Hi Marta, we need a plain power strip for server racks, the upright kind that hangs in the back corner and takes up no shelf space. Hosting companies fit two per rack, so one can be swapped while the other keeps the machines alive. They already measure power elsewhere and don't want to pay for it again. Plan on 20,000 a year and no more than €70 each to build. We're an enclosure maker, our press tools stop at 300 mm long, and hand assembly is our bottleneck.

It's fed from a blue 230 V, 32 A socket (IEC 60309, 2P+E) up to 2.5 m from the strip's lower end. At least 18 ordinary servers with C14 plugs and three big ones with C20 plugs have to connect (IEC 60320). One faulty machine mustn't black out the whole strip, and whoever is there must be able to restore power by hand. A plug should hold against 10 N and let go by 50 N, or 60 N for the big ones. No finger may reach anything live, and from the plug's earth pin to any metal we need 0.1 ohm or less. It runs at full load day and night in 45 °C air, with no cooling air blown at it.

The rack has two keyholes, one above the other, 1556 mm apart in 2 mm sheet. They take a 12 mm head on a 6.5 mm neck, and the slots drop 12 mm. The free space is 1,800 mm high, 65 mm wide and 95 mm deep, counting everything that sticks out except the cord. One person hangs it and takes it down without tools, so keep it under 6.5 kg. With all the leads dangling it may pull down with 220 N, and somebody will tug the supply cord with 100 N.

# The design

**Two circuits, and the outlet count that follows**

The feed is 32 A, but the outlets are rated 10 A (C13) and 16 A (C19), so the wall supply's protection is too coarse for them. One 32 A breaker in the strip would have the same fault and would also drop every machine at once. I split the strip into two banks of 16 A, each behind its own breaker. A finer split would leave circuits too small for a C19.

Equal banks settle the count. I want the C13s in pairs, because a pair shares one brass piece per pole: 20 outlets then need 30 contacts and 30 terminals where single outlets need 60 of each. With hand assembly as the bottleneck and €70 to spend, that decides it. Eighteen outlets make nine pairs, which don't halve, so I take ten pairs. Three C19s become four. Each bank has five pairs and two C19s, at 62.7 mm pitch.

The breakers are bought single-pole rocker units. A thermal type trips early in 45 °C air, so I choose hydraulic-magnetic, which responds to current and hardly to ambient. A tripped bank is restored by pressing its rocker.

**A body as long as the keyholes ask**

The outlets don't need the length; the keyholes do. With pegs 1556 mm apart and 31.5 mm beyond each for the end plates, the body is 1619 mm long. It must be open while it is wired and closed afterwards. A one-piece tube would have to be wired through its outlet windows, the largest 48.9 x 33.8 mm, which is hopeless by hand. So I use two folded channels. The front one carries everything electrical, and the rear one closes over it and carries the pegs. An aluminium extrusion would be lighter, but it still needs all its windows cut, and folded steel is our own trade and cheaper.

Sheet of 1.2 mm DC01 puts about 3.5 kg into the two channels. At 1.5 mm they gain 0.9 kg and the strip reaches about 6.4 kg, with almost no margin left under 6.5.

No press tool of ours covers 1.6 m, so the channels are punched on the turret and bent on the brake, with 0.3 mm a side between the nested walls. Threads go into drawn collars, which give 2.4 mm of thread in 1.2 mm sheet. The end plates and breaker box are small enough for press dies. All are powder coated.

**What sets the depth**

Behind the outlet face come 15 mm of outlet body, 8.5 mm of cap, an 8 mm tab and 6.2 mm of terminal. That is 37.7 mm. A housing 44 mm deep has its back at 42.8 mm inside, so 5.1 mm stays free behind the terminals. A 0.5 mm polycarbonate film lines the back as a second barrier. It comes in two lengths, each located near its own end, with 4 mm between them for growth when warm.

A breaker is 42 mm deep and needs another 14.2 mm for tab and terminal. Mounted flush, it would make the whole housing about 20 mm deeper and add some 0.6 kg of steel. I raise the two breakers in a box 28 mm high on the face, at the cord end. The box also covers the face screws of the cord end plate and terminal block, and the head of the earth stud.

The outlet row sits 3 mm off the centre line. The three feeds to the second bank run past the first bank along one flange, tied to six small bridges punched from it. They stand 9.9 mm off the flange. On centre, the pairs' caps would leave 9.3 mm; offset, they leave 12.3.

**Current, from plug to blade**

The cord is a bought moulded set, 3.05 m long with 4 mm² cores. At 32 A that is 8 A/mm², which is hard work: 6.1 m of copper at 0.0175 ohm·mm²/m gives 0.027 ohm and 27 W cold, or about 33 W at working heat. I estimate 73 °C at the cores in 45 °C air, too much for ordinary 70 °C PVC, so I specify the 90 °C grade. Cores of 6 mm² would run cooler, but that cord costs more and is too thick for the M20 gland's 9 to 13 mm clamp. Price decides here, and heat is what I pay.

Each pole of a bank is one unbroken 4 mm² wire, at 4 A/mm², with seven push-on terminals crimped along it for the outlets. Links from outlet to outlet would let one bad crimp cut off everything after it. Straight busbars would miss the tabs, which lie at different offsets in the C13 and C19 modules.

The contacts are tinned half-hard brass, 0.8 mm thick. Their weakest section is the tab at its 1.8 mm latch hole: 4.5 x 0.8 = 3.6 mm², so 16 A gives 4.4 A/mm². I estimate 9.5 N from each C13 leaf. Six leaves at a friction of 0.3 then hold a plug with 17 N; a C19 should hold just over 20.

The outlet bodies are moulded in flame-retardant PA6, with caps hot-staked over the contacts. Pairs snap into the face without screws. The four C19s take heavier plugs and leads, so each gets two shoulder screws.

Powder insulates, so earth needs bare metal. The cord's earth goes first to an M4 stud clinched in a masked land of the front channel, and each bank takes its earth from there. Toothed washers under the side, box-foot and cord-end-plate screws bond the other panels. The earth core has slack inside, so if the cord slips, earth parts last.

**Hanging and assembly**

Two cold-headed, zinc-plated pegs sit on the back, each on an M3 screw in a clinch nut. The strip hangs by its weight, but weight alone wouldn't keep it there. A hard upward knock could unhook it, and so could the 100 N cord tug from a socket higher up, against the strip's own 55 N, and 5.58 kg could come down on somebody. So an M5 thumb screw runs through the strip's upper end, 13.5 mm above the upper peg, and its tip stands in the wide part of the keyhole. It stops the lift after about 2 mm of the 12. Its thread is a deeper collar, 2.8 mm, in the far end plate, so it stays in the strip when it is turned back. To take the strip down, give the screw eight turns back by hand, lift the strip 12 mm and draw it off.

Contacts drop into the caps, the bodies go on and the studs are staked. Outlets go into the front channel, then the cord end plate with its gland, the terminal block, and the breakers in their box. The cord is clamped and connected, earth first, and the bank wires are pushed on and tied. The far end plate follows, then the rear channel with its pegs and liners, held by ten side screws. The thumb screw goes in through the face.

**Against the brief**

- Outlets: met, 20 C13 and 4 C19.
- Fault separation and reset by hand: met for an overload in either bank. On a dead short the wall's own protection could trip as well, so that stays open and is to be tested. A 32 A type C breaker trips at once by 320 A, which a short can exceed. We must ask what protects the socket and match our breakers to it. The neutral isn't switched, and a bank can't supply all its outlets at full rating together.
- Space: met for the strip itself, at 1631 mm with the gland, 57 mm over the screw heads and 85 mm from peg heads to rocker guards. The servers' plugs also stand out from the face, and whether they stay within 95 mm is to be tested. The outlet flanges leave them 42.5 mm; if the buyer's plugs are longer, they must be changed for short or angled ones.
- Mass: met, 5.58 kg with cord.
- Cord reach: met, 3.05 m for 2.5 m.
- Swap without tools: met. The thumb screw blocks the lift, but only once somebody has turned it in. An upward cord tug of 100 N leaves 45 N on it, 41 mm from its thread: 45 x 41 / 6.4 = 288 MPa in bending, under half the 640 that its 8.8 steel bears. The 1.2 mm lip round the thread takes the same 1.8 Nm, which is still to be worked out; if it yields, the 8 mm hole in the back catches the screw after 1.5 mm. How hard a knock it stands is to be tested.
- 220 N hanging: even with all of it on one peg, the M3 screw sees 220 / 5.0 = 44 MPa in shear. Bending of the screw, and of the sheet round the peg, is to be tested.
- 100 N on the cord: to be tested at the gland.
- Plug forces: to be tested. If the brass relaxes by a quarter, as I expect, a C13 falls to about 13 N, close to the 10 N floor. Should it fall below, the contacts need a bronze that relaxes less.
- Fingers: met, the outlet slots are 2.5 mm wide and the open screw holes at most 4, against a test finger of 12 mm.
- Earth: about 0.02 ohm of copper to the farthest outlet. The joints are to be tested against 0.1.
- Full load at 45 °C: to be tested, the cord above all.
- €70: not costed. Paired outlets, snap fixing, the 4 mm² cord and folded steel all serve it.
- Hand assembly: not timed. The 46 push-on terminals and 35 screws must be, before release.
- 20,000 a year: the processes are chosen for it, and every steel or brass blank cut in a die is under 200 mm long. The liners need cutting dies 936 and 635 mm long, beyond our 300 mm, so I buy them ready cut from a film converter.

design.py (build123d, millimetres) builds the pieces and their assembly, and ends with product, the parts list, where each made piece names the folder of its shop programs. Its other words: bodies: what moves as one, the first standing still; joins: how the copies of a body hold; joints: a tree, each at 0 in the pose drawn; holds_by: the pair that keeps a setting, or hand, or load; stops: copies that meet at the end of a range; cables: drawn only; order: each copy with the way it comes from, and how far; show: about six seconds of the product at work; stands: false if it is held, hung or bolted down; mounted: what a wall, door or bench holds; in_place: wound, tied or threaded where it sits; yearly: how many are made in a year; spec: the ratings, loads, sizes and flows of such a product; tools: tool points with their payload. Part 1 of 2:

FILE: design.py
"""Zero-U basic rack PDU, 230 V 32 A: 20 C13 and 4 C19 outlets in two banks, each behind a 16 A breaker."""
from itertools import accumulate
from math import cos, radians, sin

from build123d import *


# Housing: x runs from the cord end, z = 0 is the outlet face. A _LINE is the centre line of a bent sheet.
LENGTH, WIDTH, DEPTH = 1619, 56, 44
T = 1.2  # steel sheet, also its inside bend radius
COAT_GAP = 0.3  # between nested walls: 0.12 for the powder, the rest for the brake; the screws spring it shut
PLAY = 0.4  # at edges that must not bear
FLANGE = 26  # of the front channel, inside the rear one; the end screws pass both
INNER_Y = WIDTH / 2 - T - COAT_GAP - T / 2
REAR_Y, REAR_Z = (WIDTH - T) / 2, T / 2 - DEPTH
FRONT_LINE = [(-INNER_Y, -FLANGE), (-INNER_Y, -T / 2), (INNER_Y, -T / 2), (INNER_Y, -FLANGE)]
REAR_LINE = [(-REAR_Y, 0), (-REAR_Y, REAR_Z), (REAR_Y, REAR_Z), (REAR_Y, 0)]
M3, M3_CLEAR, M3_WASHER = 3, 3.4, 0.4
SINK_D, SINK_HOLE, SINK_RISE = 6, 4.3, 0.43  # countersinks of the side screws, and how far their heads stand on toothed washers
M3_LOOSE = 3.8  # for screws whose place lies across a bend
COLLAR_H = 1.2  # drawn and tapped
SIDE_SCREWS = [(x, -8.5) for x in (279, 646, 1171)]
END_SCREW = (12, -20)
END_SCREWS = [END_SCREW, (LENGTH - END_SCREW[0], END_SCREW[1])]
LID_SCREWS = [(29, -20), (29, 20)]  # from the far end
CORD_SCREWS = [(68, -19), (68, 19)]  # hold the cord end plate's lip, under the breaker box
STUD_AT, STUD_D, STUD_L, M4_WASHER, LUG_T, NUT_H = (139.5, -14), 4, 15, 0.5, 0.8, 3.2  # earth stud, its head under the breaker box, and its stack
BLOCK_X, BLOCK, BLOCK_POLE, BLOCK_PORT_Z, BLOCK_INSERT_X = 48, (20, 28, 32), 7, -22, 4  # terminal block, on that lip
BLOCK_SCREWS = [(BLOCK_X + BLOCK_INSERT_X, y) for y in (-BLOCK_POLE, BLOCK_POLE)]
BLOCK_OUTS = [(pole + 2.2, pole - 2.2) for pole in (-BLOCK_POLE, BLOCK_POLE)]  # line and neutral, to each bank
BRACKET_THREAD, BRACKET_HOLES = 4, [(x, y) for x in (12, LENGTH - 12) for y in (-15, 15)]  # in the back, for the kit's end brackets

# Bank wires of 4 mm2; those of the second bank are tied to bridges in the near flange
WIRE_D, WIRE_TIE_W = 3.9, 2.5
BRIDGE_L, BRIDGE_W, BRIDGE_H, BRIDGE_Z, BRIDGES = 16, 4, 2.6, -17, range(230, 1000, 150)
LOOM = [(-WIRE_D / 2, BRIDGE_H + WIRE_D / 2), (0, BRIDGE_H + WIRE_D / 2 + WIRE_D * sin(radians(60))), (WIRE_D / 2, BRIDGE_H + WIRE_D / 2)]  # across a bridge, and off the flange

# End plates
EAR_Y, EAR_L, CORD_LIP, FAR_LIP = INNER_Y - T - COAT_GAP, 20, 75, 36
EAR_LINE = [(EAR_L, -EAR_Y), (T / 2, -EAR_Y), (T / 2, EAR_Y), (EAR_L, EAR_Y)]
EAR_Z, HEAD_Z = (T + PLAY - DEPTH, -12), -10.5  # a bend relief lies between the ears and the wider head
PLATE_W, HEAD_W = 2 * EAR_Y - 3 * T, 2 * INNER_Y - 3 * T
CORD_PLATE_LINE, FAR_PLATE_LINE = ([(T / 2, HEAD_Z), (T / 2, -1.5 * T), (lip, -1.5 * T)] for lip in (CORD_LIP, FAR_LIP))
GLAND_Z, GLAND_THREAD, GLAND_HOLE, GLAND_H = -DEPTH / 2, 20, 20.5, 12  # M20 x 1.5

# Pegs for the rack's keyholes (head 12, neck 6.5), and the liners in the back
PEG_PITCH, PEG_H, PEG_BORE, CLINCH_HOLE = 1556, 6, 3.3, 4.2
PEG_PROFILE = [(PEG_BORE / 2, -1.75), (3.4, 0), (5.5, 0), (6, -0.5), (6, -2.5), (5.5, -3), (3.55, -3), (3.25, -3.3), (3.25, -PEG_H), (PEG_BORE / 2, -PEG_H)]
PEGS = [(LENGTH - PEG_PITCH) / 2, (LENGTH + PEG_PITCH) / 2]
LATCH_AT, LATCH_D, LATCH_L, LATCH_COLLAR = (PEGS[1] + 13.5, 0), 5, 50, 1.6  # thumb screw whose tip stands in the upper keyhole, above the peg, and blocks the lift
LATCH_CLEAR, LATCH_HOLE = 5.8, 8  # its ways through the face and the back
FILM, LINER_R, LINER_X, LINER_HOLE = 0.5, 1, EAR_L + 2, 7
LONG_LINER, SHORT_LINER = 936, 635  # parted between the banks, where they have 4 to grow when warm
LINER_Y, LINER_Z, LINER_TOP = WIDTH / 2 - T - FILM / 2, T + FILM / 2 - DEPTH, -FLANGE - 2
LINER_LINE = [(-LINER_Y, LINER_TOP), (-LINER_Y, LINER_Z), (LINER_Y, LINER_Z), (LINER_Y, LINER_TOP)]

# Breaker box, which stands on its foot and two standoffs, and breakers
BOX_X, BOX_W, BOX_H, BOX_FOOT, RELIEF = (46, 147), 50, 28, 15, 3.2
BOX_END_Y = BOX_W / 2 - T - 0.2  # below the reliefs, the end walls reach to the sides
BOX_Y, BOX_Z = (BOX_W - T) / 2, BOX_H - T / 2
BOX_LINE = [(BOX_X[0] + T / 2, PLAY), (BOX_X[0] + T / 2, BOX_Z), (BOX_X[1] - T / 2, BOX_Z), (BOX_X[1] - T / 2, T / 2), (BOX_X[1] + BOX_FOOT, T / 2)]
BOX_SIDE_LINE = [(-BOX_Y, PLAY), (-BOX_Y, BOX_Z), (BOX_Y, BOX_Z), (BOX_Y, PLAY)]
FOOT_SCREWS = [(155, -15), (155, 15)]
POSTS, POST_D = [(58, -17), (58, 17)], 4.2  # standoffs under the top screws
BREAKER_X, BREAKER_PITCH, BREAKER_HOLES = 105.5, 19.2, 42.2
BREAKER, BREAKER_TABS, BREAKER_WINDOW = (50.8, 19, 42), 30, (55, 40)  # case, its tabs, its way through the face
BREAKERS = [(BREAKER_X, BREAKER_PITCH / 2), (BREAKER_X, -BREAKER_PITCH / 2)]
BREAKER_SCREWS = [(x + s * BREAKER_HOLES / 2, y) for x, y in BREAKERS for s in (-1, 1)]
BEZEL, ROCKER, ROCKER_TILT, ROCKER_PIN = 33, (25, 13), 12, 3
BEZEL_WINDOW = (BEZEL + 0.6, 2 * BREAKER_PITCH + 0.4)

# Outlets. An outline is (length, width, corner radius, key chamfer); pins are line, neutral, earth.
ROW_Y, PITCH, BANK_X = 3, 62.7, (427, 1110.5)
BANKS = [(13, 19, 13, 13, 19, 13, 13), (13, 13, 19, 13, 13, 19, 13)]
MODULES = [(kind, x + k * PITCH) for x, bank in zip(BANK_X, BANKS) for k, kind in enumerate(bank)]
TRAY_HOLES, TRAY_D = [(x + dx, y) for x in BANK_X for dx in (-49, 6 * PITCH + 40) for y in (-15, 15)], 3.2  # for cord retention trays
FLANGE_T, BOSS_Z, BOSS_H, LEAD_IN = 2.5, 4.5, 18, 0.3  # the bosses stand 2 proud of the flange
DRAFT, WALL, RIB, BOSS_TOP = 0.6, 1.5, 1.4, 2
MOAT_Z = BOSS_Z - BOSS_H
BACK_Z = MOAT_Z - WALL
TWIN = 24
TWIN_PLACES = [(-TWIN / 2, 0), (TWIN / 2, 0)]
C13_BOSS, C13_PINS, C13_SLOT = (15.8, 23, 1.5, 5), [(-2, -7), (-2, 7), (2, 0)], (4.8, 2.5)  # IEC 60320 C13
C13_FLANGE, C13_MOAT = (51, 36, 2), (22, 30.5, 3, 7)
C13_SHELL, C13_HOLLOW, C13_WINDOW = (24.4, 33.5, 4.2, 7.7), (12.8, 20, 0.5, 4.1), (48.9, 33.8)
C13_RIBS = [(0, y, C13_BOSS[0], RIB) for y in (-3.5, 3.5)]
ARM_X, ARM_W, ARM_L, ARM_SLIT, ARM_GAP = -2.6, 8, 13, 1.2, 1.6  # snap arms; the gap takes the coated panel and the swing of the barb
BARB = [(-0.5, 0), (0.95, 0), (0.95, 0.7), (-0.5, 8)]  # out from the shell, down from the arm's tip: a catch of 0.8
C19_BOSS, C19_PINS, C19_SLOT = (28, 20, 3, 0), [(6.5, -4), (-6.5, -4), (0, 4)], (6.8, 2.5)  # IEC 60320 C19
C19_FLANGE, C19_MOAT, C19_EARS = (54, 34, 8), (35.5, 27.5, 4, 0), (-23, 23)
C19_SHELL, C19_HOLLOW, C19_WINDOW = (38, 30, 5.2, 0), (25, 17, 1.5, 0), (38.6, 30.6)
C19_RIBS = [(0, 0, C19_BOSS[0], RIB), (0, -5, RIB, 10), (-6, 5, RIB, 10), (6, 5, RIB, 10)]
SHOULDER_D, EAR_HOLE = 4.5, 4.9  # the ear screws tighten on their shoulders, steel on steel
EAR_SCREWS = [(x + dx, ROW_Y) for kind, x in MODULES if kind == 19 for dx in C19_EARS]
FACE_HOLES = {TRAY_D: TRAY_HOLES, M3_CLEAR: BLOCK_SCREWS, M3_LOOSE: CORD_SCREWS + [(LENGTH - x, y) for x, y in LID_SCREWS], STUD_D: [STUD_AT], POST_D: POSTS, LATCH_CLEAR: [LATCH_AT]}

# Contacts of half-hard brass and their caps, with z = 0 at the back of the outlet body
STRIP, FOLD_R, RAIL_H, LEAF_Y = 0.8, 0.65, 5.3, 1.45
FOLD_Z, THROAT_Z = -RAIL_H - FOLD_R - STRIP / 2, 13.4
LEAF = [(LEAF_Y, FOLD_Z), (LEAF_Y, 10), (0.95, THROAT_Z), (1.85, 15.1)]  # its mouth of 3 is wider than the slot
CONTACT_LINE = [(-y, z) for y, z in reversed(LEAF)] + LEAF
GUIDE_T, FREE_THROAT = 1.2, 0.3  # the leaves close on a guide at each end of their slot; on a blade of 2 each presses 9.5 N in a C13, 12 N in a C19
GUIDE, C13_GUIDE_L, C19_GUIDE_L = [(GUIDE_T / 2, BOSS_Z - BACK_Z), (GUIDE_T / 2, THROAT_Z - 0.5), (GUIDE_T / 4, THROAT_Z - 1.5)], 17, 12
CAP_H = STRIP / 2 - FOLD_Z + 0.25 + WALL  # the contacts float 0.25, and can't hold the cap off its seat
TAB_W, TAB_L, TAB_LEAD, DETENT_D, DETENT_Z = 6.3, 8, 1, 1.8, 4.3  # IEC 61210 tab 6.3 x 0.8, with its detent hole
TAB_Z = -CAP_H - TAB_L
C13_TAB_X, C19_TAB_X = 0, 8
C13_CONTACT = ([-TWIN / 2, TWIN / 2], 7, C13_TAB_X)  # leaves at, their width, tab at
C19_CONTACT = ([-0.4], 8.8, C19_TAB_X)
C13_SEATS = [Pos(*pin) for pin in C13_PINS]
C19_SEATS = [Pos(*pin) * Rot(0, 0, turn) for pin, turn in zip(C19_PINS, (0, 180, 180))]
EARTH_RIB = (-C19_TAB_X - 2, C19_PINS[2][1] + LEAF_Y, 8, RIB)  # backs a C19's earth tab while its terminal is pushed on
GROOVE, CAP_FLANGE_T = 4.1, 2
C13_CAP, C13_FLANGE_W, C13_GROOVES = (39, 21.4, 1.5, 0), 32, [(0, y, 35.6, GROOVE) for _, y in C13_PINS]
C19_CAP, C19_FLANGE_W, C19_GROOVES = (38, 15.4, 1, 0), 27, [(9.7, -4, 16.4, GROOVE), (-9.7, -4, 16.4, GROOVE), (0, 4, 34, GROOVE)]
TONGUE_T, TONGUE_PLAY = 1, 0.3  # the body's ribs run on into the cap, between the poles
C13_TONGUES = [(0, y, 35.6, TONGUE_T) for _, y, _, _ in C13_RIBS]
C19_TONGUES = [(0, 0, 34, TONGUE_T), (0, -3, TONGUE_T, 6)]
STAKE_D, STAKE_PROUD, STAKE_HEAD = 2.4, 3.6, (4.2, 1.3, 0.8)  # studs of the body, hot-staked over the cap's flange; a head's diameter, height and round
C13_STAKES = [(x + ARM_X, y) for x, _ in TWIN_PLACES for y in (-13.3, 13.3)]
C19_STAKES = [(x, y) for x in (-11, 11) for y in (-10.5, 10.5)]
BARREL_D, BARREL_L, BARREL_Z = 6.2, 12, -3.1  # of a push-on terminal, below the tab's tip

# Plug of the cord set, IEC 60309 32 A 2P+E 6h: z runs along the pins from the sleeve's floor, key and earth lie at +y
SLEEVE_OD, SLEEVE_ID, SLEEVE_L = 57.3, 49.7, 46
RIM_R, RIM_Z = 31, -7.5
KEY_W, KEY_L, KEY_R, CATCH_W, CATCH_R = 6, 10, 33, 10, 37
BELL = [(30.5, -11), (28, -23), (23.3, -34.5), (16.5, -45), (11, -51.5)]
RING_R, RING_Z = 16, (-55.5, -60)
FIN, FIN_T = [(-20.5, -37.5), (-35.5, -51), (-35, -52.5), (-11, -51)], 4
BOOT_END, BOOT_R = -76, 8.4
PLUG_AT = (773, -157, RIM_R)
PIN_CIRCLE, LINE_PIN, EARTH_PIN = 25, (6, 43), (8, 45)  # diameter and reach: earth makes first
PINS = [(PIN_CIRCLE / 2 * cos(radians(a)), PIN_CIRCLE / 2 * sin(radians(a)), pin[0]) for a, pin in ((210, LINE_PIN), (330, LINE_PIN), (90, EARTH_PIN))]

CORD_D, CORE_D, TIE_T, TIE_W = 11, 4, 1, 4.8
TIES = [(200, -157), (336, -148)]
BUNDLE = [(-CORD_D / 2, TIE_T + CORD_D / 2), (CORD_D / 2, TIE_T + CORD_D / 2), (0, TIE_T + CORD_D / 2 + CORD_D * sin(radians(60)))]
(FRONT_1, BACK_1, TOP_1), (FRONT_2, BACK_2, TOP_2) = ([(x, y + dy, z) for dy, z in BUNDLE] for x, y in TIES)
COIL = [(-24, -5, 26), (-45, -25, 19), (-61, -68, 10), (-44, -119, 6), (0, -146, 6), (55, -153, 6), (122, -159, 6), FRONT_1, (274, -156, 7), FRONT_2,
        (413, -166, 6), (497, -189, 6), (582, -216, 6), (645, -230, 8), (675, -231, 28), (655, -221, 46), (610, -203, 40), (540, -186, 26), (469, -168, 19), (400, -153, 19), TOP_2,
        (305, -141, 20), (278, -125, 9), (218, -82, 6), (165, -47, 6), (121, -35, 6), (80, -48, 6), (61, -87, 8), (76, -133, 16), (125, -159, 19), TOP_1,
        (250, -153, 19), (286, -150, 32), (315, -144, 42), (327, -133, 34), (312, -123, 22), (273, -108, 19), (211, -81, 19), (142, -56, 8), (96, -67, 6), (76, -100, 6), (97, -135, 6), (145, -148, 6), BACK_1,
        (274, -144, 7), BACK_2, (400, -150, 6), (460, -159, 6), (525, -162, 8), (610, -157, 22)]

DOWN = (Align.CENTER, Align.CENTER, Align.MAX)
UP = (Align.CENTER, Align.CENTER, Align.MIN)


def bent(line, plane, start, end, t=T, r=T):
    """Sheet of thickness t, bent along a centre line in plane, from start to end along the plane's normal."""
    with BuildPart() as sheet:
        with BuildSketch(plane.offset(start)):
            with BuildLine():
                FilletPolyline(*line, radius=r + t / 2) if len(line) > 2 else Line(*line)
            trace(line_width=t)
        extrude(amount=end - start, dir=plane.z_dir)
    return sheet.part


def drafted(outline, start, end, ribs=(), edge=0):
    """A prism that narrows from height start to height end, where its edge may be rounded; ribs part it into chambers."""
    length, width, corner, key = outline
    base = Plane.XY.offset(start)
    with BuildPart() as prism:
        with BuildSketch(base) as plan:
            Rectangle(length, width)
            if key:
                chamfer(plan.vertices().group_by(Axis.X)[-1], key)
            fillet(plan.vertices(), corner)
        extrude(amount=end - start)
        draft(prism.faces().filter_by(Plane.XY, reverse=True), base, DRAFT if end > start else -DRAFT)
        if edge:
            fillet(prism.edges().group_by(Axis.Z)[-1 if end > start else 0], edge)
        for x, y, *size in ribs:
            with Locations((x, y)):
                add(drafted((*size, 0.1, 0), end, start), mode=Mode.SUBTRACT)
    return prism.part


def turned(profile):
    """A body of revolution about z, from corners (r, z)."""
    with BuildPart() as body:
        with BuildSketch(Plane.XZ):
            Polygon(*profile, align=None)
        revolve(axis=Axis.Z)
    return body.part


def on_sides(places, y):
    """Places (x, z) on both side walls, with their z axes pointing outward."""
    return [Pos(x, s * y, z) * Rot(-90 * s, 0, 0) for x, z in places for s in (-1, 1)]


def tapped_collars(places, d=M3, h=COLLAR_H):
    """Collars drawn inward; each place lies on the sheet's outer face."""
    with Locations(*places):
        Cylinder((d + T) / 2, T + h, align=DOWN)
        Cylinder(d / 2, T + h, align=DOWN, mode=Mode.SUBTRACT)


def on_flange(x):
    """The place of a bridge on the near flange's inner face: z points inward and y to the back."""
    return Pos(x, T / 2 - INNER_Y, BRIDGE_Z) * Rot(-90, 0, 0)


def make_front_channel():
    arch = [(-BRIDGE_L / 2, 0), (BRIDGE_H - BRIDGE_L / 2, BRIDGE_H), (BRIDGE_L / 2 - BRIDGE_H, BRIDGE_H), (BRIDGE_L / 2, 0)]
    with BuildPart() as bridge:
        with BuildSketch(Plane.XZ):
            Polygon(*[(x, z - T) for x, z in arch], *arch[::-1], align=None)
        extrude(amount=BRIDGE_W / 2, both=True)
    with BuildPart() as front:
        add(bent(FRONT_LINE, Plane.YZ, 0, LENGTH))
        with BuildSketch():
            for kind, x in MODULES:
                with Locations((x, ROW_Y)):
                    Rectangle(*(C13_WINDOW if kind == 13 else C19_WINDOW))
            with Locations((BREAKER_X, 0)):
                Rectangle(*BREAKER_WINDOW)
            for d, places in FACE_HOLES.items():
                with Locations(*places):
                    Circle(d / 2)
        extrude(amount=-T, mode=Mode.SUBTRACT)
        with Locations(*on_sides(END_SCREWS, INNER_Y)):
            Hole(M3_LOOSE / 2, T)
        tapped_collars(EAR_SCREWS + FOOT_SCREWS)
        tapped_collars(on_sides(SIDE_SCREWS, INNER_Y + T / 2))
        with Locations(*map(on_flange, BRIDGES)):
            Box(BRIDGE_L, BRIDGE_W, T, align=DOWN, mode=Mode.SUBTRACT)
            add(bridge.part)
    return front.part


def make_rear_channel():
    with BuildPart() as rear:
        add(bent(REAR_LINE, Plane.YZ, 0, LENGTH))
        with Locations(*on_sides(SIDE_SCREWS + END_SCREWS, WIDTH / 2)):
            CounterSinkHole(SINK_HOLE / 2, SINK_D / 2, T, counter_sink_angle=90)
        with Locations(*[(x, 0, T - DEPTH) for x in PEGS]):
            Hole(CLINCH_HOLE / 2, T)
        with Locations((LATCH_AT[0], LATCH_AT[1], T - DEPTH)):
            Hole(LATCH_HOLE / 2, T)
        tapped_collars([Pos(x, y, -DEPTH) * Rot(180, 0, 0) for x, y in BRACKET_HOLES], BRACKET_THREAD)
    return rear.part


def end_plate(line, screws):
    """Two ears take the end screws; a lip is screwed to the face."""
    with BuildPart() as plate:
        add(bent(EAR_LINE, Plane.XY, *EAR_Z))
        with Locations((T / 2, 0, HEAD_Z)):
            Box(T, PLATE_W, HEAD_Z - EAR_Z[1], align=DOWN)
        add(bent(line, Plane.XZ, -HEAD_W / 2, HEAD_W / 2))
        tapped_collars(on_sides([END_SCREW], EAR_Y + T / 2))
        tapped_collars([(x, y, -T) for x, y in screws])
    return plate.part


def make_cord_end_plate():
    with BuildPart() as plate:
        add(end_plate(CORD_PLATE_LINE, CORD_SCREWS))
        with BuildSketch(Plane.YZ), Locations((0, GLAND_Z)):
            Circle(GLAND_HOLE / 2)
        extrude(amount=T, mode=Mode.SUBTRACT)
        with Locations(*[(x, y, -T) for x, y in BLOCK_SCREWS]):
            Hole(M3_LOOSE / 2, T)
    return plate.part


def make_far_end_plate():
    with BuildPart() as plate:
        add(end_plate(FAR_PLATE_LINE, LID_SCREWS))
        tapped_collars([(LENGTH - LATCH_AT[0], LATCH_AT[1], -T)], LATCH_D, LATCH_COLLAR)
    return plate.part


def make_breaker_box():
    with BuildPart() as box:
        add(bent(BOX_LINE, Plane.XZ, -BOX_END_Y, BOX_END_Y))
        with Locations(*[(sum(BOX_X) / 2, s * (BOX_W / 2 - T), BOX_H) for s in (-1, 1)]):  # reliefs
            Box(BOX_X[1] - BOX_X[0], 2 * T, RELIEF, align=DOWN, mode=Mode.SUBTRACT)
        add(bent(BOX_SIDE_LINE, Plane.YZ, BOX_X[0] + 2 * T, BOX_X[1] - 2 * T))
        with Locations(*[(sum(BOX_X) / 2, y, PLAY) for y in (-BOX_Y, BOX_Y)]):  # the sides run on and close the corners
            Box(BOX_X[1] - BOX_X[0], T, BOX_H - RELIEF - PLAY, align=UP)
        with Locations((BREAKER_X, 0, BOX_H)):
            Box(*BEZEL_WINDOW, T, align=DOWN, mode=Mode.SUBTRACT)
        with Locations(*[(x, y, BOX_H) for x, y in BREAKER_SCREWS + POSTS]):
            Hole(M3_CLEAR / 2)
        with Locations(*FOOT_SCREWS):
            Hole(M3_LOOSE / 2)
    return box.part


def liner(length):
    with BuildPart() as film:
        add(bent(LINER_LINE, Plane.YZ, 0, length, FILM, LINER_R))
        with Locations((PEGS[0] - LINER_X, 0, LINER_Z)):
            Hole(LINER_HOLE / 2, FILM)
    return film.part


def make_long_liner():
    return liner(LONG_LINER)


def make_short_liner():
    return liner(SHORT_LINER)


def make_peg():
    return turned(PEG_PROFILE)

def socket(places, boss, hollow, ribs, pins, slot, guide_l):
    """The boss that stands in each moat, cored from behind, with its three slots, their lead-ins and the guides that centre the leaves."""
    with BuildPart(mode=Mode.PRIVATE) as funnel:
        with BuildSketch():
            Rectangle(slot[0] + 2 * LEAD_IN, slot[1] + 2 * LEAD_IN)
        extrude(amount=-2 * LEAD_IN, taper=45)
    with BuildPart(mode=Mode.PRIVATE) as chambers:
        add(drafted(hollow, BACK_Z, BOSS_Z - BOSS_TOP, ribs))
        for x, y in pins:
            with BuildSketch(Plane.YZ.offset(x)), Locations((y, BACK_Z)):
                Polygon(*GUIDE[::-1], *[(-dy, z) for dy, z in GUIDE], align=None)
            extrude(amount=guide_l / 2, both=True, mode=Mode.SUBTRACT)
    with Locations(*places):
        add(drafted(boss, MOAT_Z, BOSS_Z, edge=0.6))
        add(chambers.part, mode=Mode.SUBTRACT)
        with Locations(*[(x, y, BOSS_Z) for x, y in pins]):
            Box(*slot, BOSS_H, align=DOWN, mode=Mode.SUBTRACT)
            add(funnel.part, mode=Mode.SUBTRACT)


def cap_seat(tongues, stakes, staked):
    """Tongues and studs on an outlet's back; the studs are moulded straight, and headed once the cap is on."""
    head_d, head_h, head_r = STAKE_HEAD
    with BuildPart(mode=Mode.PRIVATE) as stud:
        Cylinder(STAKE_D / 2, CAP_FLANGE_T + (0 if staked else STAKE_PROUD), align=DOWN)
        if staked:
            with Locations((0, 0, -CAP_FLANGE_T)):
                Cylinder(head_d / 2, head_h, align=DOWN)
            fillet(stud.edges().group_by(Axis.Z)[0], head_r)
    with Locations(*[(x, y, BACK_Z) for x, y in stakes]):
        add(stud.part)
    for x, y, *size in tongues:
        with Locations((x, y, BACK_Z)):
            Box(*size, WALL, align=DOWN)

def make_twin_outlet(staked=True):
    wall_y = C13_SHELL[1] / 2
    with BuildPart() as body:
        with BuildSketch():
            RectangleRounded(*C13_FLANGE)
        extrude(amount=FLANGE_T)
        fillet(body.edges().group_by(Axis.Z)[-1], 0.6)
        add(drafted((TWIN, C13_BOSS[1], 1, 0), 0, BACK_Z))  # web between the two shells
        with Locations(*TWIN_PLACES):
            add(drafted(C13_SHELL, 0, BACK_Z))
            add(drafted(C13_MOAT, FLANGE_T, MOAT_Z, edge=0.5), mode=Mode.SUBTRACT)
        socket(TWIN_PLACES, C13_BOSS, C13_HOLLOW, C13_RIBS, C13_PINS, C13_SLOT, C13_GUIDE_L)
        cap_seat(C13_TONGUES, C13_STAKES, staked)
        for x, _ in TWIN_PLACES:  # four snap arms catch behind the panel
            for s in (-1, 1):
                with BuildSketch(Plane.XZ.offset(s * wall_y)), Locations((x + ARM_X, 0)):
                    Rectangle(ARM_W + 2 * ARM_SLIT, ARM_L, align=DOWN[1:])
                    with Locations((0, -ARM_GAP)):
                        Rectangle(ARM_W, ARM_L, align=DOWN[1:], mode=Mode.SUBTRACT)
                extrude(amount=2, both=True, mode=Mode.SUBTRACT)
                with BuildSketch(Plane.YZ.offset(x + ARM_X)):
                    Polygon(*[(s * (wall_y + dy), -ARM_GAP - dz) for dy, dz in BARB][::-s], align=None)
                extrude(amount=ARM_W / 2, both=True)
    return body.part


def make_c19_outlet(staked=True):
    with BuildPart() as body:
        with BuildSketch():
            RectangleRounded(*C19_FLANGE)
        extrude(amount=FLANGE_T)
        fillet(body.edges().group_by(Axis.Z)[-1], 0.5)
        with Locations(*[(x, 0, FLANGE_T) for x in C19_EARS]):
            Hole(EAR_HOLE / 2)
        add(drafted(C19_SHELL, 0, BACK_Z))
        add(drafted(C19_MOAT, FLANGE_T, MOAT_Z, edge=0.5), mode=Mode.SUBTRACT)
        socket([(0, 0)], C19_BOSS, C19_HOLLOW, [*C19_RIBS, EARTH_RIB], C19_PINS, C19_SLOT, C19_GUIDE_L)
        cap_seat(C19_TONGUES, C19_STAKES, staked)
    return body.part


def contact(leaves, leaf_w, tab_x):
    """Pairs of spring leaves, folded from a rail that carries the push-on tab."""
    left, right = leaves[0] - leaf_w / 2, max(leaves[-1] + leaf_w / 2, tab_x + TAB_W / 2)
    with BuildPart() as strip:
        with BuildSketch(Plane.XZ.offset(LEAF_Y)) as rail:
            with Locations((tab_x, 0)):
                Rectangle(TAB_W, -TAB_Z, align=DOWN[1:])
            chamfer(rail.vertices().group_by(Axis.Y)[0], TAB_LEAD)
            with Locations(((left + right) / 2, 0)):
                Rectangle(right - left, RAIL_H, align=DOWN[1:])
            with Locations((tab_x, TAB_Z + DETENT_Z)):
                Circle(DETENT_D / 2, mode=Mode.SUBTRACT)
        extrude(amount=STRIP / 2, both=True)
        for x in leaves:
            add(bent(CONTACT_LINE, Plane.YZ, x - leaf_w / 2, x + leaf_w / 2, STRIP, FOLD_R))
    return strip.part


def make_twin_contact():
    return contact(*C13_CONTACT)


def make_c19_contact():
    return contact(*C19_CONTACT)


def cap(outline, flange_w, grooves, tongues, stakes, seats, tab_x):
    """Shuts the contacts in, each in a groove of its own; the body's tongues locate it."""
    with BuildPart() as tray:
        add(drafted(outline, 0, -CAP_H))
        add(drafted((outline[0], flange_w, 3, 0), 0, -CAP_FLANGE_T))
        for x, y, *size in grooves:
            with Locations((x, y)):
                add(drafted((*size, 0.3, 0), 0, WALL - CAP_H), mode=Mode.SUBTRACT)
        for x, y, *size in tongues:
            with Locations((x, y)):
                Box(*[side + TONGUE_PLAY for side in size], WALL + TONGUE_PLAY, align=DOWN, mode=Mode.SUBTRACT)
        with Locations(*stakes):
            Hole(STAKE_D / 2 + 0.1, CAP_FLANGE_T)
        with Locations(*seats), Locations((tab_x, -LEAF_Y, -CAP_H)):
            Box(TAB_W + 0.2, STRIP + 0.2, WALL, align=UP, mode=Mode.SUBTRACT)
    return tray.part


def make_twin_cap():
    return cap(C13_CAP, C13_FLANGE_W, C13_GROOVES, C13_TONGUES, C13_STAKES, C13_SEATS, C13_TAB_X)


def make_c19_cap():
    return cap(C19_CAP, C19_FLANGE_W, C19_GROOVES, C19_TONGUES, C19_STAKES, C19_SEATS, C19_TAB_X)


# Bought parts: outsides only, without mechanisms, crimps, clamp screws, clinch heads and ratchets

def make_plug_sleeve():
    outer, inner, lean = SLEEVE_OD / 2, SLEEVE_ID / 2, SLEEVE_L * sin(radians(DRAFT))
    with BuildPart() as sleeve:
        add(turned([(0, 0), (0, RIM_Z), (RIM_R - 0.1, RIM_Z), (RIM_R, 0), (outer, 0), (outer - lean, SLEEVE_L), (inner + lean, SLEEVE_L), (inner, 0)]))
        chamfer(sleeve.edges().group_by(Axis.Z)[-1], 0.6)
        with Locations((0, (KEY_R + outer - 2) / 2)):  # key
            add(drafted((KEY_W, KEY_R - outer + 2, 1.5, 0), SLEEVE_L - KEY_L, SLEEVE_L - 1))
        with BuildSketch(Plane.YZ):  # lug for the socket's lid
            Polygon((RIM_R - 1, -4.5), (CATCH_R, -1.5), (CATCH_R, 0), (RIM_R - 1, 0), align=None)
        extrude(amount=CATCH_W / 2, both=True)
        for x, y, d in PINS:
            with Locations((x, y)):
                Hole(d / 2)
    return sleeve.part


def make_plug_pin(d, reach):
    return turned([(0, reach), (0, RIM_Z), (d / 2, RIM_Z), (d / 2, reach - 2), (d / 2 - 1.2, reach)])


def make_plug_grip():
    """Bell, ring, fin and boot, moulded in one over the sleeve's back and the cord."""
    front, back = RING_Z
    with BuildPart() as grip:
        with BuildSketch(Plane.XZ):
            with BuildLine():
                Spline(*BELL)
                Polyline(BELL[-1], (BELL[-1][0], front), (RING_R - 2, front - 0.3))
                ThreePointArc((RING_R - 2, front - 0.3), (RING_R, (front + back) / 2), (RING_R - 2, back + 0.3))
                Polyline((RING_R - 2, back + 0.3), (BOOT_R, back), (BOOT_R - 0.3, BOOT_END + 2), (BOOT_R - 1, BOOT_END), (CORD_D / 2, BOOT_END),
                         (CORD_D / 2, back), (0, back), (0, RIM_Z), (BELL[0][0], RIM_Z), BELL[0])
            make_face()
        revolve(axis=Axis.Z)
        with BuildSketch(Plane.YZ):
            Polygon(*FIN, align=None)
        extrude(amount=FIN_T / 2, both=True)
    return grip.part


def make_breaker():
    length, width, depth = BREAKER
    sunk = ROCKER[0] / 2 * sin(radians(ROCKER_TILT)) + cos(radians(ROCKER_TILT))
    with BuildPart() as case:
        Box(length, width, depth, align=DOWN)
        Box(BEZEL, width, 4, align=UP)
        with BuildSketch(Plane.XZ):  # guards beside the rocker
            Polygon((-BEZEL / 2, 0), (3, 0), (-1, 8), (2 - BEZEL / 2, 8), (-BEZEL / 2, 6), align=None)
        extrude(amount=width / 2, both=True)
        with Locations((0, 0, -sunk)):
            Box(ROCKER[0] + 3, ROCKER[1] + 0.6, 15, align=UP, mode=Mode.SUBTRACT)
        Cylinder(ROCKER_PIN / 2 + 0.05, ROCKER[1] + 3.4, rotation=(90, 0, 0), mode=Mode.SUBTRACT)
        with GridLocations(BREAKER_HOLES, 0, 2, 1):
            Hole(M3 / 2, 6)
        with Locations((0, 0, -depth)), GridLocations(BREAKER_TABS, 0, 2, 1):
            Box(TAB_W, STRIP, TAB_L, align=DOWN)
            with Locations((0, 0, DETENT_Z - TAB_L)):
                Cylinder(DETENT_D / 2, STRIP, rotation=(90, 0, 0), mode=Mode.SUBTRACT)
    return case.part


def make_rocker():
    end = ROCKER[0] / 2
    with BuildPart() as rocker:
        with BuildSketch(Plane.XZ):
            Polygon((-end, -1), (end, -1), (end, 5.5), (0, 4), (-end, 5.5), align=None)
        extrude(amount=ROCKER[1] / 2, both=True)
        Cylinder(ROCKER_PIN / 2, ROCKER[1] + 3, rotation=(90, 0, 0))
    return rocker.part


def make_terminal_block():
    with BuildPart() as block:
        Box(*BLOCK, align=DOWN)
        with Locations((BLOCK_INSERT_X, 0)), GridLocations(0, 2 * BLOCK_POLE, 1, 2):
            Hole(M3 / 2, 7)
        with Locations((0, 0, -BLOCK[2])), GridLocations(BLOCK[0] / 2, 2 * BLOCK_POLE, 2, 2):  # wells of the clamp screws
            Hole(3, 2)
        with Locations(*[(-BLOCK[0] / 2, y, BLOCK_PORT_Z) for _, y in BLOCK_SCREWS], *[(BLOCK[0] / 2, y, BLOCK_PORT_Z) for outs in BLOCK_OUTS for y in outs]):
            Cylinder(CORE_D / 2, 4, rotation=(0, 90, 0), mode=Mode.SUBTRACT)
    return block.part


def make_push_on():
    """Its barrel is crimped on a bared stretch of a wire that runs on unbroken."""
    with BuildPart() as terminal:
        with Locations((0, 0, BARREL_Z)):
            Box(9, 3.4, TAB_L - BARREL_Z - 0.3, align=UP)
            Cylinder(BARREL_D / 2, BARREL_L, rotation=(0, 90, 0))
            Cylinder(WIRE_D / 2, BARREL_L, rotation=(0, 90, 0), mode=Mode.SUBTRACT)
        Box(TAB_W, STRIP - 0.08, TAB_L, align=UP, mode=Mode.SUBTRACT)  # springs onto the tab
        with Locations((0, STRIP / 2, DETENT_Z)):  # latch, in the tab's hole
            Cylinder(DETENT_D / 2 - 0.1, STRIP, rotation=(90, 0, 0))
    return terminal.part


def make_earth_lug():
    with BuildPart() as lug:
        with BuildSketch():
            Circle(4)
            Rectangle(8, 4, align=(Align.MIN, Align.CENTER))
            Circle(STUD_D / 2 + 0.15, mode=Mode.SUBTRACT)
        extrude(amount=LUG_T)
        with Locations((11, 0, 2.6)):
            Cylinder(2.6, 9, rotation=(0, 90, 0))
    return lug.part


def make_toothed_washer(d, thickness):
    with BuildPart() as washer:
        with BuildSketch():
            Circle(d)
            Circle(d / 2 + 0.1, mode=Mode.SUBTRACT)
            with PolarLocations(d, 8):
                Rectangle(0.4 * d, 0.2 * d, mode=Mode.SUBTRACT)
        extrude(amount=thickness)
    return washer.part


def make_sunk_washer():
    """A toothed cone, 0.2 thick, that lines a countersink."""
    with BuildPart() as washer:
        add(turned([(1.6, 1.6 - SINK_D / 2), (SINK_D / 2, 0), (SINK_D / 2, 0.28), (1.6, 1.88 - SINK_D / 2)]))
        with PolarLocations(SINK_D / 2, 8):
            Box(1.2, 0.5, 3, mode=Mode.SUBTRACT)
    return washer.part


def make_nut(flats, height, bore):
    with BuildPart() as nut:
        with BuildSketch():
            RegularPolygon(flats / 2, 6, major_radius=False)
            Circle(bore / 2, mode=Mode.SUBTRACT)
        extrude(amount=height)
    return nut.part


def make_gland():
    with BuildPart() as gland:
        Cylinder(11, GLAND_H, align=UP)
        fillet(gland.edges().group_by(Axis.Z)[-1], 3)
        add(make_nut(24, 5, CORD_D))
        Cylinder(GLAND_THREAD / 2, 9, align=DOWN)
        Hole(CORD_D / 2)
    return gland.part


def cross_recess(z, depth):
    with Locations((0, 0, z)), PolarLocations(0, 2, angular_range=180):
        Box(3, 0.7, depth, align=DOWN, mode=Mode.SUBTRACT)


def make_pan_screw(length):
    with BuildPart() as screw:
        Cylinder(2.8, 2.4, align=UP)
        fillet(screw.edges().group_by(Axis.Z)[-1], 1.3)
        Cylinder(M3 / 2, length, align=DOWN)
        cross_recess(2.4, 1.4)
    return screw.part


def make_panel_screw():
    with BuildPart() as screw:
        add(turned([(0, 0), (0, -6), (M3 / 2, -6), (M3 / 2, -1.65), (2.8, -0.35), (2.8, 0)]))
        cross_recess(0, 1.2)
    return screw.part


def make_shoulder_screw():
    with BuildPart() as screw:
        Cylinder(3.4, 1.2, align=UP)
        fillet(screw.edges().group_by(Axis.Z)[-1], 0.8)
        Cylinder(SHOULDER_D / 2, FLANGE_T, align=DOWN)
        Cylinder(M3 / 2, FLANGE_T + 4, align=DOWN)
        cross_recess(1.2, 1.4)
    return screw.part


def make_latch_screw():
    """A thumb screw, its knurl undrawn."""
    return turned([(0, 10), (0, -LATCH_L), (LATCH_D / 2 - 1, -LATCH_L), (LATCH_D / 2, 1 - LATCH_L), (LATCH_D / 2, 0), (8, 0), (8, 9), (7, 10)])


def make_sunk_screw(d, length):
    with BuildPart() as screw:
        add(turned([(0, 0), (0, -length), (d / 2, -length), (d / 2, -0.62 * d), (1.12 * d, 0)]))
        with BuildSketch():
            RegularPolygon(d / 3, 6, major_radius=False)
        extrude(amount=-d / 2, mode=Mode.SUBTRACT)
    return screw.part


def make_tie():
    with BuildPart() as tie:
        with BuildSketch(Plane.YZ):
            Polygon(*BUNDLE, align=None)
            offset(amount=CORD_D / 2 + TIE_T)
            with Locations((0, BUNDLE[2][1] + CORD_D / 2)):
                Rectangle(5, 4, align=UP[1:])
            add(offset(Polygon(*BUNDLE, align=None, mode=Mode.PRIVATE), CORD_D / 2 - 0.4, mode=Mode.PRIVATE), mode=Mode.SUBTRACT)  # drawn tight
        extrude(amount=TIE_W / 2, both=True)
    return tie.part


def make_wire_tie():
    """Round the three wires and through their bridge, with its lock toward the back."""
    under, half, side = BRIDGE_H - T, BRIDGE_W / 2 + 0.4, WIRE_D + 0.3
    with BuildSketch() as loop:
        Polygon((-half, under), (half, under), (side, LOOM[0][1]), (1.3, LOOM[1][1] + WIRE_D / 2), (-1.3, LOOM[1][1] + WIRE_D / 2), (-side, LOOM[0][1]), align=None)
        fillet(loop.vertices(), 0.6)
    with BuildPart() as tie:
        with BuildSketch(Plane.YZ):
            offset(loop.sketch, TIE_T)
            with Locations((side + 1.5, LOOM[0][1] + 1)):
                Rectangle(3.5, 3.5)
            add(loop.sketch, mode=Mode.SUBTRACT)
        extrude(amount=WIRE_TIE_W / 2, both=True)
    return tie.part


FACE = Pos(0, 0, PEG_H + DEPTH)
FLIP = Rot(180, 0, 0)
FAR_END = FACE * Pos(LENGTH, 0) * Rot(0, 0, 180)
GLAND = FACE * Pos(0, 0, GLAND_Z) * Rot(0, -90, 0)
PLUG = Pos(*PLUG_AT) * Rot(0, 90, 0)
TWINS, C19S = ([FACE * Pos(x, ROW_Y) for kind, x in MODULES if kind == wanted] for wanted in (13, 19))
BACK = Pos(0, 0, BACK_Z)
BREAKER_PLACES = [FACE * Pos(x, y, BOX_H - T) for x, y in BREAKERS]
BLOCK_PLACE = FACE * Pos(BLOCK_X, 0, -2 * T)
STUD = FACE * Pos(*STUD_AT) * FLIP
STACK = [STUD * Pos(0, 0, z) for z in accumulate((T, M4_WASHER, LUG_T, NUT_H, LUG_T, LUG_T, M4_WASHER))]  # washer, supply earth, nut; two bank earths, washer, nut
LUGS = [STACK[k] * Rot(0, 0, turn) for k, turn in ((1, -90), (3, -45), (4, 5))]
SIDES = [FACE * place for place in on_sides(SIDE_SCREWS + END_SCREWS, WIDTH / 2)]
BONDS = [FACE * Pos(x, y) for x, y in CORD_SCREWS] + [FACE * Pos(x, y, T) for x, y in FOOT_SCREWS]  # here and at the sides, toothed washers on bare lands earth every panel
WIRE_TIES = [FACE * on_flange(x) for x in BRIDGES]
MODULE_TABS = {kind: [seat * Pos(x, -LEAF_Y, TAB_Z) for seat in seats] for kind, seats, x in ((13, C13_SEATS, C13_TAB_X), (19, C19_SEATS, C19_TAB_X))}
TABS = [[FACE * Pos(x, ROW_Y) * BACK * tab for tab in MODULE_TABS[kind]] for kind, x in MODULES]
BREAKER_TAB_PLACES = [[place * Pos(s * BREAKER_TABS / 2, 0, -BREAKER[2] - TAB_L) for s in (-1, 1)] for place in BREAKER_PLACES]

if __name__ == "__main__":
    twin, twin_cap, twin_contact = make_twin_outlet(), make_twin_cap(), make_twin_contact()
    c19, c19_cap, c19_contact = make_c19_outlet(), make_c19_cap(), make_c19_contact()
    screw, panel_screw, sunk_washer, push_on, nut = make_pan_screw(6), make_panel_screw(), make_sunk_washer(), make_push_on(), make_nut(7, NUT_H, STUD_D)
    clinch_nut = turned([(M3 / 2, 1.5), (M3 / 2, -0.9), (CLINCH_HOLE / 2, -0.9), (CLINCH_HOLE / 2, 0), (3.15, 0), (3.15, 1.5)])
    post = turned([(M3 / 2, BOX_H), (M3 / 2, 0), (POST_D / 2, 0), (POST_D / 2, BOX_H)])
    assembly = Compound(children=[
        FACE * make_front_channel(),  # Front channel-1
        FACE * make_rear_channel(),  # Rear channel-1
        FACE * make_cord_end_plate(),  # Cord end plate-1
        FAR_END * make_far_end_plate(),  # Far end plate-1
        FACE * make_breaker_box(),  # Breaker box-1
        FACE * Pos(LINER_X, 0) * make_long_liner(),  # Long liner-1
        FAR_END * Pos(LINER_X, 0) * make_short_liner(),  # Short liner-1

        *[Pos(x, 0) * FLIP * make_peg() for x in PEGS],  # Peg
        *[Pos(x, 0) * FLIP * make_sunk_screw(M3, 10) for x in PEGS],  # Peg screw
        *[Pos(x, 0, PEG_H + T) * clinch_nut for x in PEGS],  # Clinch nut
        *[place * twin for place in TWINS],  # Twin C13 outlet
        *[place * BACK * twin_cap for place in TWINS],  # Twin cap
        *[place * BACK * seat * twin_contact for place in TWINS for seat in C13_SEATS],  # Twin contact
        *[place * c19 for place in C19S],  # C19 outlet
        *[place * BACK * c19_cap for place in C19S],  # C19 cap
        *[place * BACK * seat * c19_contact for place in C19S for seat in C19_SEATS],  # C19 contact
        *[FACE * Pos(x, y, FLANGE_T) * make_shoulder_screw() for x, y in EAR_SCREWS],  # Outlet screw
        *[place * push_on for places in TABS + BREAKER_TAB_PLACES for place in places],  # Push-on terminal
        *[place * make_breaker() for place in BREAKER_PLACES],  # Breaker
        *[place * Rot(0, -ROCKER_TILT, 0) * make_rocker() for place in BREAKER_PLACES],  # Breaker rocker
        *[FACE * Pos(x, y, BOX_H) * screw for x, y in BREAKER_SCREWS],  # Breaker screw
        *[FACE * Pos(x, y, -T) * post for x, y in POSTS],  # Standoff
        *[FACE * Pos(x, y, BOX_H) * screw for x, y in POSTS],  # Box screw
        *[place * make_toothed_washer(M3, M3_WASHER) for place in BONDS],  # Bonding washer
        *[place * Pos(0, 0, M3_WASHER) * screw for place in BONDS],  # Bonding screw
        *[place * sunk_washer for place in SIDES],  # Panel washer

        *[place * Pos(0, 0, SINK_RISE) * panel_screw for place in SIDES],  # Panel screw
        *[FAR_END * Pos(x, y) * screw for x, y in LID_SCREWS],  # Face screw
        FACE * Pos(*LATCH_AT) * make_latch_screw(),  # Latch screw-1
        BLOCK_PLACE * make_terminal_block(),  # Terminal block-1
        *[FACE * Pos(x, y) * make_pan_screw(8) for x, y in BLOCK_SCREWS],  # Block screw
        STUD * Cylinder(STUD_D / 2, STUD_L, align=UP),  # Earth stud-1
        *[STACK[k] * make_toothed_washer(STUD_D, M4_WASHER) for k in (0, 5)],  # Earth washer
        *[place * make_earth_lug() for place in LUGS],  # Earth lug
        *[STACK[k] * nut for k in (2, 6)],  # Earth nut
        GLAND * make_gland(),  # Cord gland-1
        GLAND * Pos(0, 0, -T) * FLIP * make_nut(26, 6, GLAND_THREAD),  # Gland locknut-1
        *[Pos(x, y) * make_tie() for x, y in TIES],  # Cord tie
        *[place * make_wire_tie() for place in WIRE_TIES],  # Wire tie
        PLUG * make_plug_sleeve(),  # Plug sleeve-1
        *[PLUG * Pos(x, y) * make_plug_pin(*LINE_PIN) for x, y, _ in PINS[:2]],  # Line pin
        PLUG * Pos(*PINS[2][:2]) * make_plug_pin(*EARTH_PIN),  # Earth pin-1
        PLUG * make_plug_grip(),  # Plug grip-1
    ])


# Wiring: stripped ends and the bared stretches in the terminals are undrawn
def at(place, x=0, y=0, z=0):
    return (place * Pos(x, y, z)).position


def cable(d, finish, *points):
    """A smooth run through points; it leaves and meets its ends along the first and last stretch."""
    p = [Vector(point) for point in points]
    pulls = [Vector(), *((b - a) / (b - a).length ** 2 for a, b in zip(p, p[1:])), Vector()]
    ways = [(before + after).normalized() for before, after in zip(pulls, pulls[1:])]
    return {"d": d, "finish": finish, "through": [["housing", list(point), list(way)] for point, way in zip(p, ways)]}


def barrel(tab):
    """A wire's way through a push-on terminal, toward +x."""
    return [at(tab, z=BARREL_Z) + Vector(x * BARREL_L, 0) for x in (-0.5, 0, 0.5)]


def port(side, y):
    """A wire's end in the terminal block, and its way out."""
    return [at(BLOCK_PLACE, side * (BLOCK[0] / 2 + out), y, BLOCK_PORT_Z) for out in (-2, 0)]


def lug(k):
    return [at(LUGS[k], x, 0, 2.6) for x in (13, 19)]


def bus(bank, pole):
    """One unbroken wire through the seven terminals of its pole."""
    points = []
    for (kind, x), tabs in list(zip(MODULES, TABS))[7 * bank:7 * bank + 7]:
        points += barrel(tabs[pole])
        points += [at(FACE * BACK, x + dx, ROW_Y + dy, TAB_Z + BARREL_Z + dz) for dx, dy, dz in C19_WAYS[pole] if kind == 19]
    return sorted(points, key=lambda point: point.X)[:-1]


COLOURS = ["brown plastic", "blue plastic", "#7fb52a plastic"]  # line, neutral, earth
C19_WAYS = [[(-14, -8.4, 0)], [(-38, 1.5, -2.3), (14, 0.5, 0), (38, 2.5, -2.3)], [(-38, 1.5, 2.3), (14, 5.4, 0), (38, 2.5, 2.3)]]  # at a C19, neutral passes under earth
cord_end = at(GLAND, z=-12)
cables = [cable(CORD_D, "black rubber", cord_end, at(GLAND, z=0), at(GLAND, z=GLAND_H), *COIL, at(PLUG, z=BOOT_END - 10), at(PLUG, z=BOOT_END), at(PLUG, z=RING_Z[1]))]
EARTH_SLACK = [(137.5, 17, 40), (125, 22.5, 31), (100, 22.5, 32), (76, 22, 38), (52, 20, 34), (30, 9, 34)]  # if the cord slips, earth parts last
ENDS = [port(-1, -BLOCK_POLE), port(-1, BLOCK_POLE), lug(0) + EARTH_SLACK]
for colour, (x, y, _), (dy, dz), end in zip(COLOURS, PINS, ((-2.2, -1.3), (2.2, -1.3), (0, 2.5)), ENDS):
    cables.append(cable(CORE_D, colour, at(PLUG, x / 5, y / 5, RING_Z[1]), at(PLUG, x / 5, y / 5, RING_Z[0]), at(PLUG, x, y, 2 * RIM_Z), at(PLUG, x, y, RIM_Z)))
    cables.append(cable(CORE_D, colour, *[cord_end + Vector(dx, dy, dz) for dx in (0, 3)], *end[::-1]))
TIED = [[at(place, x, -y, z) for place in WIRE_TIES for x in (-3, 3)] for y, z in LOOM]
FEEDS = [  # from breaker, block and stud to each bank; the second bank's wires pass beside the first
    [[(240, -4, 17)], [(84, 16.5, 24), (130, 16.5, 22), (240, 10, 17)], [(170, 8, 40), (215, 6, 36), (300, 2, 28)]],
    [[(185, -19, 28), *TIED[0], (1040, -13, 21)], [(72, 4, 20.5), (95, 0, 16), (140, -2, 18), (190, -13, 30), *TIED[1], (1045, -2, 26), (1080, 7, 19)],
     [(190, -20, 37), *TIED[2], (1045, -9, 31), (1080, 0, 20)]]]
for bank, (line_tab, load_tab) in enumerate(BREAKER_TAB_PLACES):
    cables.append(cable(WIRE_D, COLOURS[0], *port(1, BLOCK_OUTS[0][bank]), *barrel(line_tab)[:2]))
    sources = [barrel(load_tab)[1:], port(1, BLOCK_OUTS[1][bank]), lug(1 + bank)]
    cables += [cable(WIRE_D, colour, *sources[pole], *FEEDS[bank][pole], *bus(bank, pole)) for pole, colour in enumerate(COLOURS)]


def copies(name, count, first=1):
    return [f"{name}-{k}" for k in range(first, first + count)]


def put(names, way, travel=30):
    return {"put": names, "from": way, "travel": travel}


def bonded(kind, numbers, way):
    return [put([f"{kind} {name}-{n}" for n in numbers], way) for name in ("washer", "screw")]


def made(folder, material, finish, **more):
    return {"folder": folder, "material": material, "finish": finish, **more}


def thread(d, pitch, male, start, end):
    return {"male": male, "d": d, "pitch": pitch, "from": start, "to": end}


ABOVE, BELOW, LEFT, RIGHT, NEAR, FAR = [0, 0, 1], [0, 0, -1], [-1, 0, 0], [1, 0, 0], [0, -1, 0], [0, 1, 0]
PAINT, NYLON, OUTLET_NYLON = "#3a3c3e paint", "#38393b plastic", "#4c4e50 plastic"
BLACK_SCREW = {"bought": "ISO7045 M3x6", "finish": "blackened steel"}
CORD_SET = "moulded cord set, plug IEC 60309 32 A 250 V 2P+E 6h IP44 on 3.05 m of heat-resisting 90 C PVC flex 3 x 4 mm2"  # H05V2V2-F, for full load in a hot aisle
BREAKER_UNIT = "hydraulic-magnetic circuit breaker, rocker switch, 1 pole 250 V 16 A"
outlets = [(f"Twin C13 outlet-{n}", f"Twin cap-{n}", copies("Twin contact", 3, 3 * n - 2)) for n in range(1, 11)]
outlets += [(f"C19 outlet-{n}", f"C19 cap-{n}", copies("C19 contact", 3, 3 * n - 2)) for n in range(1, 5)]
along = sorted(zip([place.position.X for place in TWINS + C19S], outlets))
tabbed = [name for _, (_, _, contacts) in along for name in contacts] + ["Breaker-1", "Breaker-1", "Breaker-2", "Breaker-2"]
push_ons, wire_ties = copies("Push-on terminal", len(tabbed)), copies("Wire tie", len(BRIDGES))

product = {
    "name": "Zero-U basic rack PDU, 230 V 32 A, 20 C13 + 4 C19",
    "yearly": 20000,
    "pieces": {
        "Front channel": made("front_channel", "steel DC01", PAINT),
        "Rear channel": made("rear_channel", "steel DC01", PAINT),
        "Cord end plate": made("cord_end_plate", "steel DC01", PAINT),
        "Far end plate": made("far_end_plate", "steel DC01", PAINT),
        "Breaker box": made("breaker_box", "steel DC01", PAINT),
        "Long liner": made("long_liner", "PC V0", "black plastic", flexible=True),
        "Short liner": made("short_liner", "PC V0", "black plastic", flexible=True),
        "Peg": made("peg", "cold-heading steel C10C", "zinc steel"),
        "Twin C13 outlet": made("twin_outlet", "PA6 V0", OUTLET_NYLON, set=True),
        "Twin cap": made("twin_cap", "PA6 V0", NYLON),
        "Twin contact": made("twin_contact", "brass C260", "tin"),
        "C19 outlet": made("c19_outlet", "PA6 V0", OUTLET_NYLON, set=True),
        "C19 cap": made("c19_cap", "PA6 V0", NYLON),
        "C19 contact": made("c19_contact", "brass C260", "tin"),
        "Plug sleeve": {"bought": CORD_SET, "finish": "#0a86c4 plastic", "material": "PA6 V0", "grams": 55},
        "Plug grip": {"bought": CORD_SET, "finish": NYLON, "material": "PVC", "grams": 115},
        "Line pin": {"bought": CORD_SET, "finish": "nickel", "material": "brass C360", "grams": 13},
        "Earth pin": {"bought": CORD_SET, "finish": "nickel", "material": "brass C360", "grams": 23},
        "Breaker": {"bought": BREAKER_UNIT, "finish": "black plastic", "material": "PBT-GF30 V0", "grams": 62,
                    "threads": [thread(M3, 0.5, False, [x, 0, 0], [x, 0, -6]) for x in (-BREAKER_HOLES / 2, BREAKER_HOLES / 2)]},
        "Breaker rocker": {"bought": BREAKER_UNIT, "finish": "black plastic", "material": "PA6 V0", "grams": 3},
        "Terminal block": {"bought": "terminal block, 2 poles, 450 V 41 A, with M3 inserts", "finish": "grey plastic", "material": "PA6 V0", "grams": 30,
                           "threads": [thread(M3, 0.5, False, [BLOCK_INSERT_X, y, 0], [BLOCK_INSERT_X, y, -7]) for y in (-BLOCK_POLE, BLOCK_POLE)]},
        "Push-on terminal": {"bought": "insulated in-line flag terminal 6.3 x 0.8 with latch, through crimp for 4 mm2, 24 A", "finish": "yellow plastic", "material": "brass C260", "grams": 1.5},
        "Earth lug": {"bought": "ring terminal M4, 2.5 to 6 mm2", "finish": "tin", "material": "copper", "grams": 1.5},
        "Earth washer": {"bought": "toothed lock washer DIN 6797 A 4.3", "finish": "zinc steel", "material": "spring steel", "grams": 0.12},
        "Bonding washer": {"bought": "toothed lock washer DIN 6797 A 3.2", "finish": "zinc steel", "material": "spring steel", "grams": 0.05},
        "Panel washer": {"bought": "countersunk toothed lock washer DIN 6797 V 3.2", "finish": "blackened steel", "material": "spring steel", "grams": 0.03},
        "Cord gland": {"bought": "low cable gland M20 x 1.5 with cord clamp, 9 to 13 mm", "finish": "black plastic", "material": "PA6 V0", "grams": 8,
                       "threads": [thread(GLAND_THREAD, 1.5, True, [0, 0, 0], [0, 0, -9])]},
        "Gland locknut": {"bought": "gland locknut M20 x 1.5", "finish": "black plastic", "material": "PA6 V0", "grams": 2,
                          "threads": [thread(GLAND_THREAD, 1.5, False, [0, 0, 0], [0, 0, 6])]},
        "Cord tie": {"bought": "cable tie 4.8 x 160", "finish": "white plastic", "material": "PA6", "grams": 1},
        "Wire tie": {"bought": "cable tie 2.5 x 100, heat-stabilised", "finish": "white plastic", "material": "PA6", "grams": 0.2},
        "Earth stud": {"bought": f"STUD M4x{STUD_L}"},
        "Earth nut": {"bought": "ISO4032 M4"},
        "Clinch nut": {"bought": "CLINCH M3"},
        "Standoff": {"bought": f"STANDOFF M3x{BOX_H}"},
        "Peg screw": {"bought": "ISO10642 M3x10"},
        "Outlet screw": {"bought": "low-head shoulder screw M3x4, shoulder 4.5 x 2.5, cross recess", "finish": "blackened steel", "material": "bolt steel 23MnB4", "grams": 0.8,
                         "threads": [thread(M3, 0.5, True, [0, 0, -FLANGE_T], [0, 0, -FLANGE_T - 4])]},
        "Panel screw": {"bought": "countersunk screw DIN 965 M3x6, cross recess", "finish": "blackened steel", "material": "bolt steel 23MnB4", "grams": 0.4,
                        "threads": [thread(M3, 0.5, True, [0, 0, -1.65], [0, 0, -6])]},
        "Breaker screw": {"bought": "ISO7045 M3x6", "finish": "nickel"},
        "Block screw": {"bought": "ISO7045 M3x8"},
